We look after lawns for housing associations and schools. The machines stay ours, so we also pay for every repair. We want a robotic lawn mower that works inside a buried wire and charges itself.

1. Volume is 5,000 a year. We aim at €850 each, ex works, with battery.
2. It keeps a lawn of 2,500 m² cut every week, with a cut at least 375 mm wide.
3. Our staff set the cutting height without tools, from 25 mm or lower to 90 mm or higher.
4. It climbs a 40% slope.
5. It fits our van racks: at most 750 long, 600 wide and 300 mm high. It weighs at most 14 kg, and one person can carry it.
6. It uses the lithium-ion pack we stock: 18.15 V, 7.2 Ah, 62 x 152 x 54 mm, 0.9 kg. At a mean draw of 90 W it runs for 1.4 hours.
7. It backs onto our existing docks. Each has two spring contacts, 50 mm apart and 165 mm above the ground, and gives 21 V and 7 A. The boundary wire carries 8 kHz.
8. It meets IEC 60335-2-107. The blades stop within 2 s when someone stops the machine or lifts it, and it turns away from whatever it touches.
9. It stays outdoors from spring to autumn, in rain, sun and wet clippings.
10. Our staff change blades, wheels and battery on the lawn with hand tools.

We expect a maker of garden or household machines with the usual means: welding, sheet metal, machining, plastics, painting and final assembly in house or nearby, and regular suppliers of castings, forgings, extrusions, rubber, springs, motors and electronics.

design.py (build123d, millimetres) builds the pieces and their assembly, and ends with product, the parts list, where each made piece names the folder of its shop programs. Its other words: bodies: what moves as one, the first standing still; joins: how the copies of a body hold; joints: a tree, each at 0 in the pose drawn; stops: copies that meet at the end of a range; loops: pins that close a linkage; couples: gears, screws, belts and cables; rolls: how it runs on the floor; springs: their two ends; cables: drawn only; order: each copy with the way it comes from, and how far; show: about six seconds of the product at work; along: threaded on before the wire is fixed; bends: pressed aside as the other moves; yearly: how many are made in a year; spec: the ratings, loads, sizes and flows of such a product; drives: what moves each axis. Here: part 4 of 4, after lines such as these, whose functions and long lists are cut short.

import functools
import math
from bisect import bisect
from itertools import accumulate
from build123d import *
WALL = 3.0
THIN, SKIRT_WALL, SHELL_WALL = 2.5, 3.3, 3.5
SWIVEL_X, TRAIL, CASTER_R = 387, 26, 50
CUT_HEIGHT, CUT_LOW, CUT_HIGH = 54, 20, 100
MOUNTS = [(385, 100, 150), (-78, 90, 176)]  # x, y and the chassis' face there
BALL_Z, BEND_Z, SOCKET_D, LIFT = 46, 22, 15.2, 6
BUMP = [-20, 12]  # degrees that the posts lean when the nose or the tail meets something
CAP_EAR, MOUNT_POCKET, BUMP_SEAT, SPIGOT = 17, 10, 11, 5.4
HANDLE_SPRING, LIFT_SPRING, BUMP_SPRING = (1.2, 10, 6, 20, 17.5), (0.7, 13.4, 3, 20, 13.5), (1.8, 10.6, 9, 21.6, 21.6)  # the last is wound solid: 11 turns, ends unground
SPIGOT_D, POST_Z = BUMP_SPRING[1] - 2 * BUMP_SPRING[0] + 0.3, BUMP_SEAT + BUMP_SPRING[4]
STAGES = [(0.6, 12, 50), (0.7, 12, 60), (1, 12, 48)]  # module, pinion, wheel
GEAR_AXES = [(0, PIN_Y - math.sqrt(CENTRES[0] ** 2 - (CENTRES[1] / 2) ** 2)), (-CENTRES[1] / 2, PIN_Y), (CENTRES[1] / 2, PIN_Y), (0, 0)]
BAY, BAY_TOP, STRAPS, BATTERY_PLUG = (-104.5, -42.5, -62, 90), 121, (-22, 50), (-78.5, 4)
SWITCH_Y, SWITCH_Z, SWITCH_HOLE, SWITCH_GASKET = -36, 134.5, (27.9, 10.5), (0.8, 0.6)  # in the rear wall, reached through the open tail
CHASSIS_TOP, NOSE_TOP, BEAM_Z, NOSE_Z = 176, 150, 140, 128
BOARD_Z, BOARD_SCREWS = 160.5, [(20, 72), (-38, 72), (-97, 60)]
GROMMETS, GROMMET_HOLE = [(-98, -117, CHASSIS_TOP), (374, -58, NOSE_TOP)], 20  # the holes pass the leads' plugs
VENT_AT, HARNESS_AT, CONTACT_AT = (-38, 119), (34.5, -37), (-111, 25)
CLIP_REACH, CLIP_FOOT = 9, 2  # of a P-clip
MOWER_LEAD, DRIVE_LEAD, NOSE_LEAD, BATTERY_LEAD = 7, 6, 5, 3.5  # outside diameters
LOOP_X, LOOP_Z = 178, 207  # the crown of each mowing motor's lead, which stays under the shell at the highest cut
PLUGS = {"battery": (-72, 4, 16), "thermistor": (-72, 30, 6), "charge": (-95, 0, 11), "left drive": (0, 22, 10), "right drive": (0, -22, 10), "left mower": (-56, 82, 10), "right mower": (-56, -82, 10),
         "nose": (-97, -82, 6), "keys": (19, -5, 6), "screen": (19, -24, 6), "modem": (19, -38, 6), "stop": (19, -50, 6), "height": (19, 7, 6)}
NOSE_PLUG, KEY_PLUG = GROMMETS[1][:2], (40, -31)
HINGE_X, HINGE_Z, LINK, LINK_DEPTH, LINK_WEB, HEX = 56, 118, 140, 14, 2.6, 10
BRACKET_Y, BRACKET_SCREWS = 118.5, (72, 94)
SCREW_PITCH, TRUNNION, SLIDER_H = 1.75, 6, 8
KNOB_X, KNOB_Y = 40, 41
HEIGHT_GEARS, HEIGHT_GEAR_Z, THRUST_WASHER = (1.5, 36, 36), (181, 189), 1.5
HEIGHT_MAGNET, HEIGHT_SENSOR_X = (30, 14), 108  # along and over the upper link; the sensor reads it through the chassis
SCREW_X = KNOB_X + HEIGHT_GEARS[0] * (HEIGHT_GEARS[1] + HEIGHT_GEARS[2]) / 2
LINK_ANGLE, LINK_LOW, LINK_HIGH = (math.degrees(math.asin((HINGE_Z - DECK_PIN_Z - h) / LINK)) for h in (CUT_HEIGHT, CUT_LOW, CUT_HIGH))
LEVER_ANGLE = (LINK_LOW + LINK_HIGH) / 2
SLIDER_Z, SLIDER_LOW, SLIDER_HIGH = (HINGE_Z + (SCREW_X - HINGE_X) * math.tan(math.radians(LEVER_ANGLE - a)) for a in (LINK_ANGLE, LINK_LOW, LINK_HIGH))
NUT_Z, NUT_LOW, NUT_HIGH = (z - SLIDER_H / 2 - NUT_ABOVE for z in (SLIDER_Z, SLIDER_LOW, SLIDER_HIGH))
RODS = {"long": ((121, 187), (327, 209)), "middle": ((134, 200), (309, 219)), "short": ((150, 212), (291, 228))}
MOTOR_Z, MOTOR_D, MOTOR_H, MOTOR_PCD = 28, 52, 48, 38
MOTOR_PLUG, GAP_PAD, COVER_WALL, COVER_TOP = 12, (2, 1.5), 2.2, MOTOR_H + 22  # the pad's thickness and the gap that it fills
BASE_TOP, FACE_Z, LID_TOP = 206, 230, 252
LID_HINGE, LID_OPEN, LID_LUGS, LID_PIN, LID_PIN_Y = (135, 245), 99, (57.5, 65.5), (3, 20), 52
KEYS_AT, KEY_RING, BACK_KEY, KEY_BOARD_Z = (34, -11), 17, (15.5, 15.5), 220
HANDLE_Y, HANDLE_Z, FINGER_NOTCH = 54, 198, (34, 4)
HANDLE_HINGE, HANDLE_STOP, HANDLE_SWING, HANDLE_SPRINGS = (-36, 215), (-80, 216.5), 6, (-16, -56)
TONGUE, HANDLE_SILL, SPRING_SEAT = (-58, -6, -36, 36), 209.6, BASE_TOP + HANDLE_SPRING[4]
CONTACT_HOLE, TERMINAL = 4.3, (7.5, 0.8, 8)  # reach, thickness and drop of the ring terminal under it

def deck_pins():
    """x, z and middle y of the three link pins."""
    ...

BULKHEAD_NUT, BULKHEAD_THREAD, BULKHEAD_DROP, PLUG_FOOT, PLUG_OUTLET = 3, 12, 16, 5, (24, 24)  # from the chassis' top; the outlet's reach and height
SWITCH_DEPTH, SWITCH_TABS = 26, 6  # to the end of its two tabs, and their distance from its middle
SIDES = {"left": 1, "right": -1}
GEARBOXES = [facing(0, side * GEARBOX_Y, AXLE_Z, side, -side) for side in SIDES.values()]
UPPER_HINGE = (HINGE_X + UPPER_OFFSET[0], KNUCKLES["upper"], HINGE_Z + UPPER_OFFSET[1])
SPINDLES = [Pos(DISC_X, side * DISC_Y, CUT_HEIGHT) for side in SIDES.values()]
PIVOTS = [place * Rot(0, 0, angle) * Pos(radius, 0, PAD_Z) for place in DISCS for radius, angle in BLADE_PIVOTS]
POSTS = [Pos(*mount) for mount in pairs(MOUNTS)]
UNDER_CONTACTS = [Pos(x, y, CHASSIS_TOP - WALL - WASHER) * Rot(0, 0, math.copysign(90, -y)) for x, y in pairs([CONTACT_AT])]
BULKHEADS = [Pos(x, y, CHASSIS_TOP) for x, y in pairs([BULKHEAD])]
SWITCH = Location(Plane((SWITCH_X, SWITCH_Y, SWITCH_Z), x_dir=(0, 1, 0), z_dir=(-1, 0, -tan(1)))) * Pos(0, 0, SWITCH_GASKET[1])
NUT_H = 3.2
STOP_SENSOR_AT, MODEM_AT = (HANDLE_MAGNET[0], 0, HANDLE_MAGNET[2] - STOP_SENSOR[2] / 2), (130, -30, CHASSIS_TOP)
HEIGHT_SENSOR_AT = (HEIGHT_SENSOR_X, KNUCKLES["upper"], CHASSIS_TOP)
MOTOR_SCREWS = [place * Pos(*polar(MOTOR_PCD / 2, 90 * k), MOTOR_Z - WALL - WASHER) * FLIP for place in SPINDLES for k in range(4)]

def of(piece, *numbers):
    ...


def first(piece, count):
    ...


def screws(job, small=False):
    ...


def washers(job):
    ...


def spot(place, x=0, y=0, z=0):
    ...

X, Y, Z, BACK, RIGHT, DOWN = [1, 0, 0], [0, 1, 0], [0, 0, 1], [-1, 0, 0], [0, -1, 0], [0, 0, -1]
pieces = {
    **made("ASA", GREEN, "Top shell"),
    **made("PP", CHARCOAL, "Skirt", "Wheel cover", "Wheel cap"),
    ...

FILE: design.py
bodies = {
    "chassis": ["Rear housing-1"],
    "caster fork": ["Caster fork-1", "Caster spindle-1", "Caster axle-1", "Swivel spacer-1", *first("Caster clip", 3), *first("Swivel bearing inner", 2)],
    "caster wheel": [*first("Caster half", 2), "Caster tyre-1"],
    "lower link": ["Hinge shaft-1", "Wide link-1", "Truss link-1", "Link clamp-1", "Height lever-1", *screws("clamp")],
    "upper link": ["Upper link-1", "Height magnet-1"],
    "deck": ["Deck-1", *first("Link pin", 3), *first("Link clip", 3), *first("Rod clip", 12), *first("Mowing motor screw, thread lock", 8), *first("Compression limiter", 8), *washers("mowing motor"), *screws("motor cover", True),
             *(copy for piece in ("Long guard rod", "Middle guard rod", "Short guard rod", "Mowing motor", "Spindle seal", "Gap pad", "Motor cover", "Cover O-ring", "Cover grommet") for copy in first(piece, 2))],
    "knob": ["Knob gear-1", "Height knob-1"],
    "height screw": ["Height screw-1", "Screw gear-1", "Screw clip-1", "Screw gear clip-1"],
    "height nut": ["Height nut-1"],
    "height slider": ["Height slider-1"],
    "lid": ["Lid-1"],
    "stop handle": ["Stop handle-1", "Magnet-5", *of("Handle pin", 3, 4)],
    "plungers": [*first("Mount plunger", 4), *first("Magnet", 4), *first("Bump spring", 4)],
    **{f"post {n}": [f"Ball post-{n}"] for n in range(1, 5)},
    "shell": ["Top shell-1", "Skirt-1", *first("Bump magnet", 2), *first("Mount socket", 4), *screws("shell")],
}


def hinge(name, on, at, axis, **words):
    return {"name": name, "type": "hinge", "on": on, "moves": words.pop("moves", name), "at": list(at), "axis": axis, **words}


def slide(name, on, moves, at, axis, travel, **words):
    return {"name": name, "type": "slide", "on": on, "moves": moves, "at": list(at), "axis": axis, "range": travel, **words}


KNOB_RANGE = [round((z - NUT_Z) * 360 / SCREW_PITCH * HEIGHT_GEARS[2] / HEIGHT_GEARS[1]) for z in (NUT_LOW, NUT_HIGH)]
ALONG_LEVER, UNDER_LINK = spot(Rot(0, LINK_ANGLE - LEVER_ANGLE, 0), x=1), spot(Rot(0, LINK_ANGLE, 0), z=-1)
LOWER_PIN, UPPER_PIN = ([x, y, z + CUT_HEIGHT] for x, z, y in deck_pins()[::2])
joints = [
    hinge("caster swivel", "chassis", (SWIVEL_X, 0, NOSE_TOP), Z, moves="caster fork"),
    hinge("caster wheel", "caster fork", (SWIVEL_X - TRAIL, 0, CASTER_R), Y),
    hinge("height knob", "chassis", (KNOB_X, KNOB_Y, FACE_Z - 5), Z, moves="knob", range=KNOB_RANGE, after={"deck float": 0}),
    hinge("height screw", "chassis", (SCREW_X, KNOB_Y, CHASSIS_TOP - 5), Z),
    slide("height nut", "chassis", "height nut", (SCREW_X, KNOB_Y, NUT_Z), Z, [NUT_LOW - NUT_Z, NUT_HIGH - NUT_Z]),
    slide("deck float", "height nut", "height slider", (SCREW_X, KNOB_Y, SLIDER_Z), Z, [0, SLIDER_HIGH - SLIDER_Z], holds_by="load"),
    hinge("deck lift", "chassis", (HINGE_X, 0, HINGE_Z), Y, moves="lower link"),
    hinge("deck pivot", "lower link", LOWER_PIN, Y, moves="deck"),
    hinge("upper link", "chassis", UPPER_HINGE, Y),
    hinge("lid", "chassis", (LID_HINGE[0], 0, LID_HINGE[1]), Y, range=[0, LID_OPEN], holds_by="hand"),
    hinge("stop handle", "chassis", (HANDLE_HINGE[0], 0, HANDLE_HINGE[1]), RIGHT, range=[-HANDLE_SWING, HANDLE_SWING]),
    slide("shell lift", "chassis", "plungers", MOUNTS[0], Z, [0, LIFT]),
    # The posts lean any way: 8 back from the nose, onto the buffers, and about 5 forward and to the sides; only fore and aft is listed
    hinge("shell bump", "plungers", spot(POSTS[0], z=BEND_Z), Y, moves="post 1", range=BUMP, flexes="Bump spring-1"),
    *(hinge(f"post {n}", "plungers", spot(post, z=BEND_Z), Y, range=BUMP, flexes=f"Bump spring-{n}") for n, post in enumerate(POSTS[1:], 2)),
    hinge("shell", "post 1", spot(POSTS[0], z=BALL_Z), Y),
]
couples = [
    {"follows": "height screw", "drive": "height knob", "ratio": -HEIGHT_GEARS[1] / HEIGHT_GEARS[2], "between": ["Screw gear-1", "Knob gear-1"]},
    {"follows": "height nut", "drive": "height screw", "ratio": -SCREW_PITCH / 360, "between": ["Height nut-1", "Height screw-1"]},
]
joins = [
    ["Battery pad-1", "Battery-1", "glue"], ["Battery pad-2", "Battery-1", "glue"], ["Power switch-1", "Rear housing-1", "snap"], ["Membrane vent-1", "Chassis-1", "glue"], ["Cellular module-1", "Chassis-1", "glue"],
    ["Touchscreen-1", "Console-1", "glue"], ["Stop sensor-1", "Console-1", "glue"], ["Height knob-1", "Knob gear-1", "glue"],
    ["Caster spindle-1", "Caster fork-1", "press"], ["Swivel seal-1", "Chassis-1", "press"], ["Caster cap-1", "Chassis-1", "press"], ["Magnet-5", "Stop handle-1", "glue"],
    ["Height sensor-1", "Chassis-1", "glue"], ["Height magnet-1", "Upper link-1", "glue"], *([copy, "Stop handle-1", "press"] for copy in of("Handle pin", 3, 4)),
    *([f"Rod clip-{4 * k + end + n}", f"{name.title()} guard rod-{n}", "clamp"] for k, name in enumerate(RODS) for end in (0, 2) for n in (1, 2)),
]
drives = []
for n, (side, place, spindle) in enumerate(zip(SIDES, GEARBOXES, SPINDLES), 1):
    twin, four = (2 * n - 1, 2 * n), range(4 * n - 3, 4 * n + 1)
    train = [f"{side} {stage}" for stage in ("rotor", "first gear", "second gear", "wheel")]
    bodies[train[0]] = [f"Drive rotor-{n}", f"Motor pinion-{n}"]
    bodies[train[1]], bodies[train[2]] = [f"First gear-{n}"], [f"Second gear-{n}"]
    bodies[train[3]] = [*(f"{piece}-{n}" for piece in ("Wheel", "Wheel cover", "Wheel cap", "Wheel shaft", "Output gear", "Gear clip", "Wheel washer", "Wheel screw, thread lock")), *of("Wheel bearing inner", *twin), *screws("wheel")[3 * n - 3:3 * n]]
    bodies[f"{side} disc"] = [*(f"{piece}-{n}" for piece in ("Cutting disc", "Mowing rotor", "Disc hub", "Disc washer", "Disc nut")), *of("Blade insert", *four), *of("Blade screw", *four)]
    joints += [hinge(name, "chassis", spot(place, *at, z), Y) for name, at, z in zip(train, GEAR_AXES, (-20, 9, 18, 46))]
    joints.append(hinge(f"{side} disc", "deck", spot(spindle, z=MOTOR_Z), Z))
    gears = [f"{piece}-{n}" for piece in ("Motor pinion", "First gear", "Second gear", "Output gear")]
    couples += [{"follows": train[k], "drive": train[k + 1], "ratio": -STAGES[k][2] / STAGES[k][1], "between": gears[k:k + 2]} for k in (2, 1, 0)]
    drives += [{"joint": f"{side} wheel", "by": [f"Drive motor-{n}", f"Drive rotor-{n}"], "rated": 4.2, "peak": 9, "speed": 250},
               {"joint": f"{side} disc", "by": [f"Mowing motor-{n}", f"Mowing rotor-{n}"], "rated": 0.16, "peak": 0.4, "speed": 18000}]
    for k in four:
        bodies[f"blade {k}"] = [f"Blade-{k}"]
        joints.append(hinge(f"blade {k}", f"{side} disc", spot(PIVOTS[k - 1], z=-0.8), Z))
        joins.append([f"Blade insert-{k}", f"Cutting disc-{n}", "press"])  # knurled, and set in hot
        joins.append([f"Compression limiter-{k}", "Deck-1", "press"])
    for k in twin:
        joins += [[f"Wheel bearing outer-{k}", f"Gearbox case-{n}", "press"], [f"Wheel bearing inner-{k}", f"Wheel shaft-{n}", "press"], [f"Gear pin-{k}", f"Gearbox case-{n}", "press"]]
    joins += [[f"{a}-{n}", f"{b}-{n}", how] for a, b, how in (("Wheel seal", "Gearbox case", "press"), ("Wheel cap", "Wheel cover", "snap"), ("Motor pinion", "Drive rotor", "glue"), ("Gap pad", "Mowing motor", "glue"))]
    joins += [[f"Bump magnet-{n}", "Top shell-1", "glue"], [f"Buffer-{n}", "Chassis-1", "glue"], [f"Compression limiter-{len(MOTOR_SCREWS) + n}", "Chassis-1", "press"]]
    joins += [[f"{piece}-{n}", host, "press"] for piece, host in (("Swivel bearing outer", "Chassis-1"), ("Caster half", "Caster tyre-1"), ("Lid pin", "Console-1"), ("Handle pin", "Console-1"), ("Spindle seal", "Deck-1"))]
for n in range(1, 5):
    joins += [[f"Magnet-{n}", f"Mount plunger-{n}", "glue"], [f"Bump spring-{n}", f"Mount plunger-{n}", "press"], [f"Bump spring-{n}", f"Ball post-{n}", "press"],
              [f"Mount socket-{n}", "Top shell-1", "glue"], [f"Mount bellows-{n}", f"Mount cap-{n}", "snap"]]


def put(names, way=None, travel=40, **words):
    step = {"put": [names] if isinstance(names, str) else names, **words}
    return {**step, "from": way, "travel": travel} if way else step


def group(name, *steps):
    return {"group": name, "steps": list(steps)}


def sealed(fasteners, seals, way, travel=40):
    """Each screw goes in with its bonded seal on it, held by the seal's lip."""
    onto = [-v for v in way]
    return [step for screw, seal in zip(fasteners, seals) for step in (group(f"sealed {screw}", put(screw), put(seal, onto, 20)), put(f"@sealed {screw}", way, travel))]

def gearbox_steps(n, side):
    out, inward, twin = [0, side, 0], [0, -side, 0], (2 * n - 1, 2 * n)
    bearing = lambda k: [f"Wheel bearing inner-{k}", f"Wheel bearing outer-{k}"]
    return [
        group(f"motor {n}", put(f"Gearbox lid-{n}"), put([f"Drive motor-{n}", f"Drive rotor-{n}"], inward), put(of("Drive motor screw, thread lock", *twin), out), put(f"Motor pinion-{n}", out)),
        # The outer bearing is pressed up to the shaft's collar first, and goes into the case by its outer ring; the inner one is pressed by both rings, with the shaft's end on the anvil
        group(f"shaft {n}", put(f"Wheel shaft-{n}"), put(bearing(twin[1]), inward, 60)),
        group(f"gearbox {n}", put(f"Gearbox case-{n}"), put(f"@shaft {n}", out, 70), put(bearing(twin[0]), inward, 50), put(f"Wheel seal-{n}", out), put(f"Output gear-{n}", inward),
              put(f"Gear clip-{n}", path=[[0, 0, 14], [0, -40 * side, 0]]), put(of("Gear pin", *twin), inward, 45), put(f"Second gear-{n}", inward), put(f"First gear-{n}", inward),
              put(f"@motor {n}", inward), put(screws("gearbox lid")[3 * n - 3:3 * n], inward, 60), put(f"Gearbox O-ring-{n}", out, 70)),
        put(f"@gearbox {n}", path=[[0, -60 * side, 0], [0, 0, 110]]), *sealed(screws("gearbox")[4 * n - 4:4 * n], washers("gearbox")[4 * n - 4:4 * n], out, 70),
    ]


def cutter_steps(n):
    four = range(4 * n - 3, 4 * n + 1)
    return [
        put([f"Mowing motor-{n}", f"Mowing rotor-{n}"], Z, 160), *sealed(of("Mowing motor screw, thread lock", *four), washers("mowing motor")[4 * n - 4:4 * n], DOWN, 90), put([f"Gap pad-{n}", f"Cover O-ring-{n}"], Z, 130),
        put(f"Motor cover-{n}", Z, 130), put(screws("motor cover", True)[4 * n - 4:4 * n], Z, 130), put(f"Cover grommet-{n}", Z, 60),
        group(f"disc {n}", put(f"Cutting disc-{n}"), put(of("Blade insert", *four), DOWN), put(of("Blade", *four), DOWN), put(of("Blade screw", *four), DOWN)),
        put(f"Disc hub-{n}", DOWN, 70), put(f"@disc {n}", DOWN, 70), put(f"Disc washer-{n}", DOWN, 70), put(f"Disc nut-{n}", DOWN, 70),
    ]


def wheel_steps(n, side):
    out = [0, side, 0]
    return [group(f"wheel {n}", put(f"Wheel-{n}"), put(f"Wheel cover-{n}", out), put(screws("wheel")[3 * n - 3:3 * n], [0, -side, 0])),
            put(f"@wheel {n}", out, 100), put(f"Wheel washer-{n}", out, 70), put(f"Wheel screw, thread lock-{n}", out, 80), put(f"Wheel cap-{n}", out, 60)]


order = [
    put("Rear housing-1"), group("switch", put("Power switch-1"), put("Switch gasket-1", spot(Rot(0, -1, 0), x=1))), put("@switch", BACK), *gearbox_steps(1, 1), *gearbox_steps(2, -1), put("Housing gasket-1", Z),
    group("sensed link", put("Upper link-1"), put("Height magnet-1", [-v for v in UNDER_LINK])),
    group("upper link", put("Link clevis-1"), put("@sensed link", DOWN), put("Link pin-4", RIGHT, 60), put("Link clip-4", X, 20)),
    group("caster wheel", put("Caster tyre-1"), put("Caster half-1", Y), put("Caster half-2", RIGHT)),
    group("caster", put("Caster fork-1"), put("Caster spindle-1", Z), put("@caster wheel", DOWN, 90), put("Caster axle-1", Y, 160), put(of("Caster clip", 2, 3), BACK, 70)),
    group("chassis", put("Chassis-1"), put([*first("Nose grommet", 2), "Membrane vent-1", "Cellular module-1", "Height sensor-1"], Z, 50), put(first("Buffer", 2), X),
          put(first("Bulkhead socket", 2), DOWN, 60), put(first("Bulkhead nut", 2), Z), put(of("Compression limiter", 9, 10), Z), put(first("Charging contact", 2), Z), put(first("Contact screw, thread seal", 2), Z),
          put(washers("contact"), DOWN, 60), put(of("Contact nut", 1, 3), DOWN, 60), put(first("Ring terminal", 2), DOWN, 60), put(of("Contact nut", 2, 4), DOWN, 60),
          put("Main board-1", DOWN, 50), put(screws("main board", True), DOWN, 50), put("@upper link", DOWN, 70), *sealed(screws("clevis"), washers("clevis"), Z),
          put(["Swivel bearing inner-1", "Swivel bearing outer-1"], DOWN), put("Swivel spacer-1", Z), put(["Swivel bearing inner-2", "Swivel bearing outer-2"], Z), put("Swivel seal-1", DOWN),
          put("Nose board-1", DOWN), put(screws("nose board", True), DOWN), put("Nose gasket-1", DOWN), put("Nose cover-1", DOWN), *sealed(screws("nose"), washers("nose"), DOWN)),
    put("@chassis", Z, 70), put(screws("rim"), DOWN, 110), put(screws("front"), Z, 50),
    group("lever", put("Height lever-1"), put("Height slider-1", ALONG_LEVER)),
    group("lower link", put("Height housing-1"), put("Height nut-1", Z, 80), put("@lever", Z, 80), put("Hinge shaft-1", Y, 230), put("Wide link-1", RIGHT, 170), put("Truss link-1", Y, 130),
          put("Link clamp-1", UNDER_LINK), put(screws("clamp"), UNDER_LINK), put("Hinge bracket-1", Y), put("Hinge bracket-2", RIGHT)),
    put("@lower link", path=[[0, 0, -2.5], [12, 0, 0], [0, 0, -130]]), put(screws("bracket"), DOWN, 100), *sealed(screws("height housing"), washers("height housing"), Z),
    put("Screw O-ring-1", Z), put("Thrust washer-1", Z), put("Height screw-1", Z, 110), put("Screw clip-1", path=[[-12, 0, 0], [0, 0, -40]]),
    group("deck", put("Deck-1"), put([*first("Spindle seal", 2), *first("Compression limiter", 8)], DOWN)),
    put("@deck", DOWN, 100), put("Link pin-1", RIGHT, 200), put("Link pin-2", Y, 200), put("Link pin-3", path=[[0, -56, 0], [0, 0, 110]]), put(first("Link clip", 3), path=[[14, 0, 0], [0, 0, 110]]),
    *cutter_steps(1), *cutter_steps(2), put([copy for name in RODS for copy in first(f"{name.title()} guard rod", 2)], DOWN), put(first("Rod clip", 12), Z, 130),
    put("@caster", DOWN, 180), put("Caster clip-1", path=[[-14, 0, 0], [0, 0, 30]]), put("Caster cap-1", Z),
    put([*first("Mower plug", 2), *first("Cable clip", 2), "Nose cable clip-1"], Z), put(screws("cable clip"), Z),
    put("Screw gear-1", Z), put("Screw gear clip-1", spot(Rot(0, 0, 180 / HEIGHT_GEARS[2]), y=-1), 14), put("Knob gear-1", Z), put("Knob O-ring-1", Z), put("Console gasket-1", Z, 80),
    group("console", put("Console-1"), put(["Touchscreen-1", "Key pad-1", "Stop sensor-1"], DOWN, 70), put("Key board-1", DOWN, 60), put(screws("key board", True), DOWN, 70)),
    put("@console", Z, 80), put(screws("console"), Z, 90), put("Height knob-1", Z),
    group("stop handle", put("Stop handle-1"), put("Magnet-5", DOWN)), put(first("Handle spring", 2), Z, 60), put("@stop handle", Z, 60), put(of("Handle pin", 1, 3), Y, 130), put(of("Handle pin", 2, 4), RIGHT, 130),
    put("Lid-1", Z), put("Lid pin-1", Y, 130), put("Lid pin-2", RIGHT, 130),
    *(group(f"plunger {n}", put(f"Mount plunger-{n}"), put(f"Magnet-{n}", DOWN)) for n in range(1, 5)), *(put(f"@plunger {n}", Z, 120) for n in range(1, 5)),
    put(first("Lift spring", 4), Z, 120), put(first("Mount O-ring", 4), Z, 120), put(first("Mount cap", 4), Z, 120), put(screws("mount", True), Z, 120), put(first("Bump spring", 4), Z, 120), put(first("Ball post", 4), Z, 120), put(first("Mount bellows", 4), Z, 120),
    *wheel_steps(1, 1), *wheel_steps(2, -1),
    group("shell", put("Top shell-1"), put([*first("Mount socket", 4), *first("Bump magnet", 2)], DOWN, 120), put("Skirt-1", DOWN, 160), put(screws("shell"), DOWN, 210)), put("@shell", Z, 220),
    group("battery", put("Battery-1"), put(first("Battery pad", 2), Z)), put("@battery", DOWN, 130),
    group("hatch", put("Battery hatch-1"), put("Hatch gasket-1", Z)), put("@hatch", DOWN, 70), put(screws("hatch"), DOWN, 90),
]


def cable(d, *points, finish="black rubber"):
    """Each point is a place and a heading; it is on the chassis unless a body is named before them."""
    return {"d": d, "finish": finish, "through": [[body, list(at), list(way)] for body, at, way in (("chassis", *point)[-3:] for point in points)]}


def plug(name, along=0):
    x, y, height = PLUGS[name]
    return x, y + along, BOARD_Z - 1.6 - height


def drive_cable(place, name, side):
    """It hangs in a loop, long enough to plug it in with the chassis held 100 over the housing."""
    return cable(DRIVE_LEAD, (spot(place, *GEAR_AXES[0], -THIN - 45), (0, -side, 0)), ((5, side * 23, 96), DOWN), ((5, side * 23, 90), DOWN), ((-13, side * 15, 70), (-0.91, -0.41 * side, 0)), ((-31, side * 7, 90), Z), (plug(f"{name} drive"), Z))


def mower_cables(n, name, side):
    """The lead from the motor to its plug on the chassis, and the socket's pigtail to the main board."""
    (x, y, z), (u, v, w) = spot(SPINDLES[n], z=MOTOR_Z + MOTOR_H + MOTOR_PLUG), spot(BULKHEADS[n], z=-BULKHEAD_DROP)
    run, low, end = side * (BRACKET_Y - CLIP_REACH), CHASSIS_TOP + MOWER_LEAD / 2 + 1, plug(f"{name} mower")
    return [cable(MOWER_LEAD, ("deck", (x, y, z), Z), ("deck", (x, y, z + 13), Z), ((LOOP_X, run, LOOP_Z), BACK), ((100, run, low), BACK), ((30, run, low), BACK), (spot(BULKHEADS[n], PLUG_OUTLET[0], 0, PLUG_OUTLET[1]), BACK)),
            cable(DRIVE_LEAD, ((u, v, w), DOWN), ((u, v, end[2]), DOWN), (((u + end[0]) / 2, (v + end[1]) / 2, end[2] - 20.5), (end[0] - u, end[1] - v, 0)), (end, Z))]


def battery_lead(d, pin, reach, *points, finish="black rubber"):
    """It lies in a loop over the pack, long enough to draw the pack out and unplug it."""
    x, y, bend = BATTERY_PLUG[0] + pin, BATTERY_PLUG[1], 3.5 * d
    return cable(d, ((x, y, BAY_TOP + 1), Z), ((x, y + bend, BAY_TOP + 1 + bend), Y), ((x, reach, BAY_TOP + 1 + bend), Y), *points, finish=finish)


def console_cable(name, lane, *points, d=2.5):
    x, y = HARNESS_AT[0], HARNESS_AT[1] + lane
    u, v, z = plug(name)
    return cable(d, ((u, v, z), DOWN), (((u + x) / 2, (v + y) / 2, z - math.dist((u, v), (x, y)) / 2), (x - u, y - v, 0)), ((x, y, z), Z), ((x, y, CHASSIS_TOP + 2), Z), *points)


# Rails: battery 18.15 V (21 V full), with its own protection, by leads of 2.5 mm2 through the 30 A power switch to a 25 A blade fuse on the main board;
#   dock 21 V 7 A through the contacts, a 10 A fuse and two MOSFETs that keep the contacts dead until it has docked;
#   5 V 1.5 A from a step-down converter for screen, modem and the motors' Hall sensors; 3.3 V 0.3 A from it for controller and sensors.
#   Battery and dock each feed the converter through a diode, so the dock wakes a mower whose pack is flat; under 14.6 V the converter shuts off.
# Drive motors, 3.5 A peak, and mowing motors, 8 A peak, 23 A in all: one three-phase bridge each on the main board. They brake by shorting the windings.
#   Each lead has five cores of 0.14 mm2 for the Hall encoder, and three for the phases: 0.5 mm2 to a drive motor, 1 mm2 to a mowing motor.
# Stop handle: its magnet holds a Hall switch on. Pressed, or pulled to carry the mower, it takes the magnet away, which brakes all four motors through
#   their bridges and tells the controller, which keeps them braked until a key starts it again.
# Speed: the controller holds the mower to 0.15 m/s, a third of what its drives can do.
# Lift: Hall sensors under the four plungers, two on the main board and two on the nose board. Knock: a three-axis Hall sensor on each of these boards.
# Loop wire: two tuned coils on the nose board. Tilt: inertial sensor on the main board. Cutting height: a Hall sensor over the upper link; the screen shows it.
# Wiring: every lead is plugged into the main board before the hull is shut. Those of the console then hang out of the chassis' slot, and are long enough to be
#   fitted with the console lying beside it; the mowing motors plug in from outside.
switch_in, switch_out = (spot(SWITCH, side * (SWITCH_TABS + 0.4), 0, 3 - SWITCH_DEPTH) for side in SIDES.values())  # flag terminals
cables = [
    *(drive_cable(place, name, side) for place, (name, side) in zip(GEARBOXES, SIDES.items())),
    *(lead for n, (name, side) in enumerate(SIDES.items()) for lead in mower_cables(n, name, side)),
    battery_lead(BATTERY_LEAD, -8, 50, ((-99, 62.5, 131), BACK), ((-111.5, 50, 128), RIGHT), ((-111.5, 14, 128), RIGHT), (switch_in, RIGHT), finish="red rubber"),
    cable(BATTERY_LEAD, (switch_out, RIGHT), ((switch_out[0], -50, SWITCH_Z), RIGHT), ((-85.5, -63.5, 132), X), ((-72, -50, 130), Y), ((-72, -12.5, 130), Y), (plug("battery", -3.6), Z), finish="red rubber"),
    battery_lead(BATTERY_LEAD, 8, 54, ((-58, 66.5, 132), X), ((-45.5, 54, 130), RIGHT), ((-61, 16, 129), (-0.8, -0.6, 0)), (plug("battery", 3.6), Z)),
    battery_lead(2.5, 0, 70, ((-72, 79, 136), (0.8, 0, 0.6)), ((-65.5, 70, 141), RIGHT), ((-68.5, 42, 141), (-0.28, -1, 0)), (plug("thermistor"), Z)),
    *(cable(2.5, ((x, y, z), DOWN), ((x, y, 148), DOWN), (((x + PLUGS["charge"][0]) / 2, y * 0.56, 136.8), (16, -0.88 * y, 0)), (plug("charge", y * 0.12), Z), finish=finish)
      for (x, y, z), finish in zip((spot(place, TERMINAL[0], 0, -NUT_H - TERMINAL[2]) for place in UNDER_CONTACTS), ("red rubber", "black rubber"))),
    cable(NOSE_LEAD, ((*NOSE_PLUG, NOSE_Z + 12.5), Z), ((*NOSE_PLUG, NOSE_TOP + 3), Z), ((358, -70, 172), (-0.8, -0.6, 0)), ((300, -135, 176), (-0.75, -0.65, 0.1)), ((240, -158, CHASSIS_TOP + 3.5), BACK), ((170, -158, CHASSIS_TOP + 3.5), BACK),
          *(((x, -BRACKET_Y - CLIP_REACH, CHASSIS_TOP + 3.5), BACK) for x in (110, 0)), ((-58, -134, 195), BACK), ((-82, -129, 198), (-0.8, 0.6, 0)),
          ((*GROMMETS[0][:2], CHASSIS_TOP + 3), DOWN), ((*GROMMETS[0][:2], 153), DOWN), ((-97.5, -99.5, 135.3), Y), (plug("nose"), Z)),
    console_cable("height", 15, ((45, -22, 190), X), ((80, -19, CHASSIS_TOP + 8), (1, 0, -0.3)), ((HEIGHT_SENSOR_X - 4, HEIGHT_SENSOR_AT[1], CHASSIS_TOP + 2), X)),
    console_cable("keys", 8, ((47, -29, 194), X), ((115, -29, 194), X), ((128, -16.5, 198), (0, 0.95, 0.3)), ((115, -4, 202), BACK), ((54, -23, 199), (-0.87, -0.5, 0)), ((*KEY_PLUG, KEY_BOARD_Z - 6), Z), d=3.5),
    console_cable("screen", 1, ((48, -40, 199), X), ((125, -52, 199), X), ((135, -44, 205), (0, 0.8, 0.6)), ((125, -36, 209), BACK), ((88, -38, 209), BACK), ((76, -38, FACE_Z - WALL - 6), Z)),
    console_cable("modem", -7, ((48, -44, 193), X), ((100, -42, CHASSIS_TOP + 3), X), ((MODEM_AT[0] - 15, -42, CHASSIS_TOP + 3), X)),
    console_cable("stop", -14, ((15, -38, 194), (-0.8, 0.6, 0)), ((-20, -12, 184), (-0.9, 0.4, 0)), ((-79, 0, 184), BACK), ((STOP_SENSOR_AT[0], 0, 197), Z), (STOP_SENSOR_AT, Z)),
]

product = {
    "name": "Robotic lawn mower",
    "yearly": 5000,
    "pieces": pieces,
    "bodies": bodies,
    "joins": joins,
    "joints": joints,
    "couples": couples,
    "drives": drives,
    "loops": [
        {"between": ["upper link", "deck"], "at": UPPER_PIN, "axis": Y},
        {"between": ["lower link", "height slider"], "type": "slot", "at": [SCREW_X, KNOB_Y, SLIDER_Z], "axis": Y, "along": ALONG_LEVER},
        *({"between": [f"post {n}", "shell"], "type": "ball", "at": spot(post, z=BALL_Z), "axis": Z} for n, post in enumerate(POSTS[1:], 2)),
    ],
    "stops": [
        {"joint": "height knob", "at": KNOB_RANGE[0], "between": ["Height nut-1", "Height housing-1"]},
        {"joint": "height knob", "at": KNOB_RANGE[1], "between": ["Height slider-1", "Chassis-1"]},
        {"joint": "deck float", "at": 0, "between": ["Height slider-1", "Height nut-1"]},
        {"joint": "deck float", "at": SLIDER_HIGH - SLIDER_Z, "between": ["Height slider-1", "Chassis-1"]},
        {"joint": "lid", "at": 0, "between": ["Lid-1", "Console-1"]},
        {"joint": "lid", "at": LID_OPEN, "between": ["Lid-1", "Console-1"]},
        *({"joint": "stop handle", "at": swing, "between": ["Handle pin-3", "Console-1"]} for swing in (HANDLE_SWING, -HANDLE_SWING)),
        {"joint": "shell lift", "at": 0, "between": ["Mount plunger-1", "Chassis-1"]},
        {"joint": "shell lift", "at": LIFT, "between": ["Mount plunger-1", "Mount cap-1"]},
    ],
    "springs": [
        *({"copy": f"Handle spring-{n}", "from": ["chassis", [x, 0, BASE_TOP]], "to": ["stop handle", [x, 0, SPRING_SEAT]]} for n, x in enumerate(HANDLE_SPRINGS, 1)),
        *({"copy": f"Lift spring-{n}", "from": ["plungers", spot(post, z=THIN - MOUNT_POCKET)], "to": ["chassis", spot(post, z=THIN - MOUNT_POCKET + LIFT_SPRING[4])]} for n, post in enumerate(POSTS, 1)),
        *({"copy": f"Bump spring-{n}", "from": ["plungers", spot(post, z=BUMP_SEAT)], "to": [f"post {n}", spot(post, z=POST_Z)]} for n, post in enumerate(POSTS, 1)),
    ],
    "bends": [*([f"Mount bellows-{n}", f"Ball post-{n}"] for n in range(1, 5)), *([buffer, "Skirt-1"] for buffer in first("Buffer", 2))],
    "rolls": {"along": X, "wheels": [["left wheel", "Wheel-1"], ["right wheel", "Wheel-2"], ["caster wheel", "Caster tyre-1"]]},
    "cables": cables,
    "order": order,
    "show": [
        {"move": {"lid": 90, "deck float": 0}, "seconds": 0.7},
        {"move": {"height knob": KNOB_RANGE[1], "deck float": 0}, "seconds": 1},
        {"move": {"height knob": KNOB_RANGE[0] / 2, "lid": 0, "deck float": 0}, "seconds": 1.2},
        {"move": {"roll": 250, "left disc": 1440, "right disc": -1440, "deck float": 5}, "seconds": 1.2, "steady": True},
        {"move": {"roll": 500, "left disc": 2880, "right disc": -2880, "deck float": 0}, "seconds": 1.2, "steady": True},
        {"move": {"shell bump": BUMP[0], "caster swivel": 180, "deck float": 0}, "seconds": 0.5},
        {"move": {"roll": 300, "shell bump": 0, "left disc": 3960, "right disc": -3960, "deck float": 0}, "seconds": 1},
        {"move": {"stop handle": HANDLE_SWING, "deck float": 0}, "seconds": 0.4},
    ],
    "spec": {"size": [660, 520, 270], "grams": 12000, "volts": 18.15, "watts": 90, "run_hours": 1.4, "use": "outdoor",
             "loads": [{"on": "Stop handle-1", "newtons": 120, "way": Z, "at": [-126, 0, HANDLE_Z + FINGER_NOTCH[1]]}]},  # the mower is carried by its handle
}
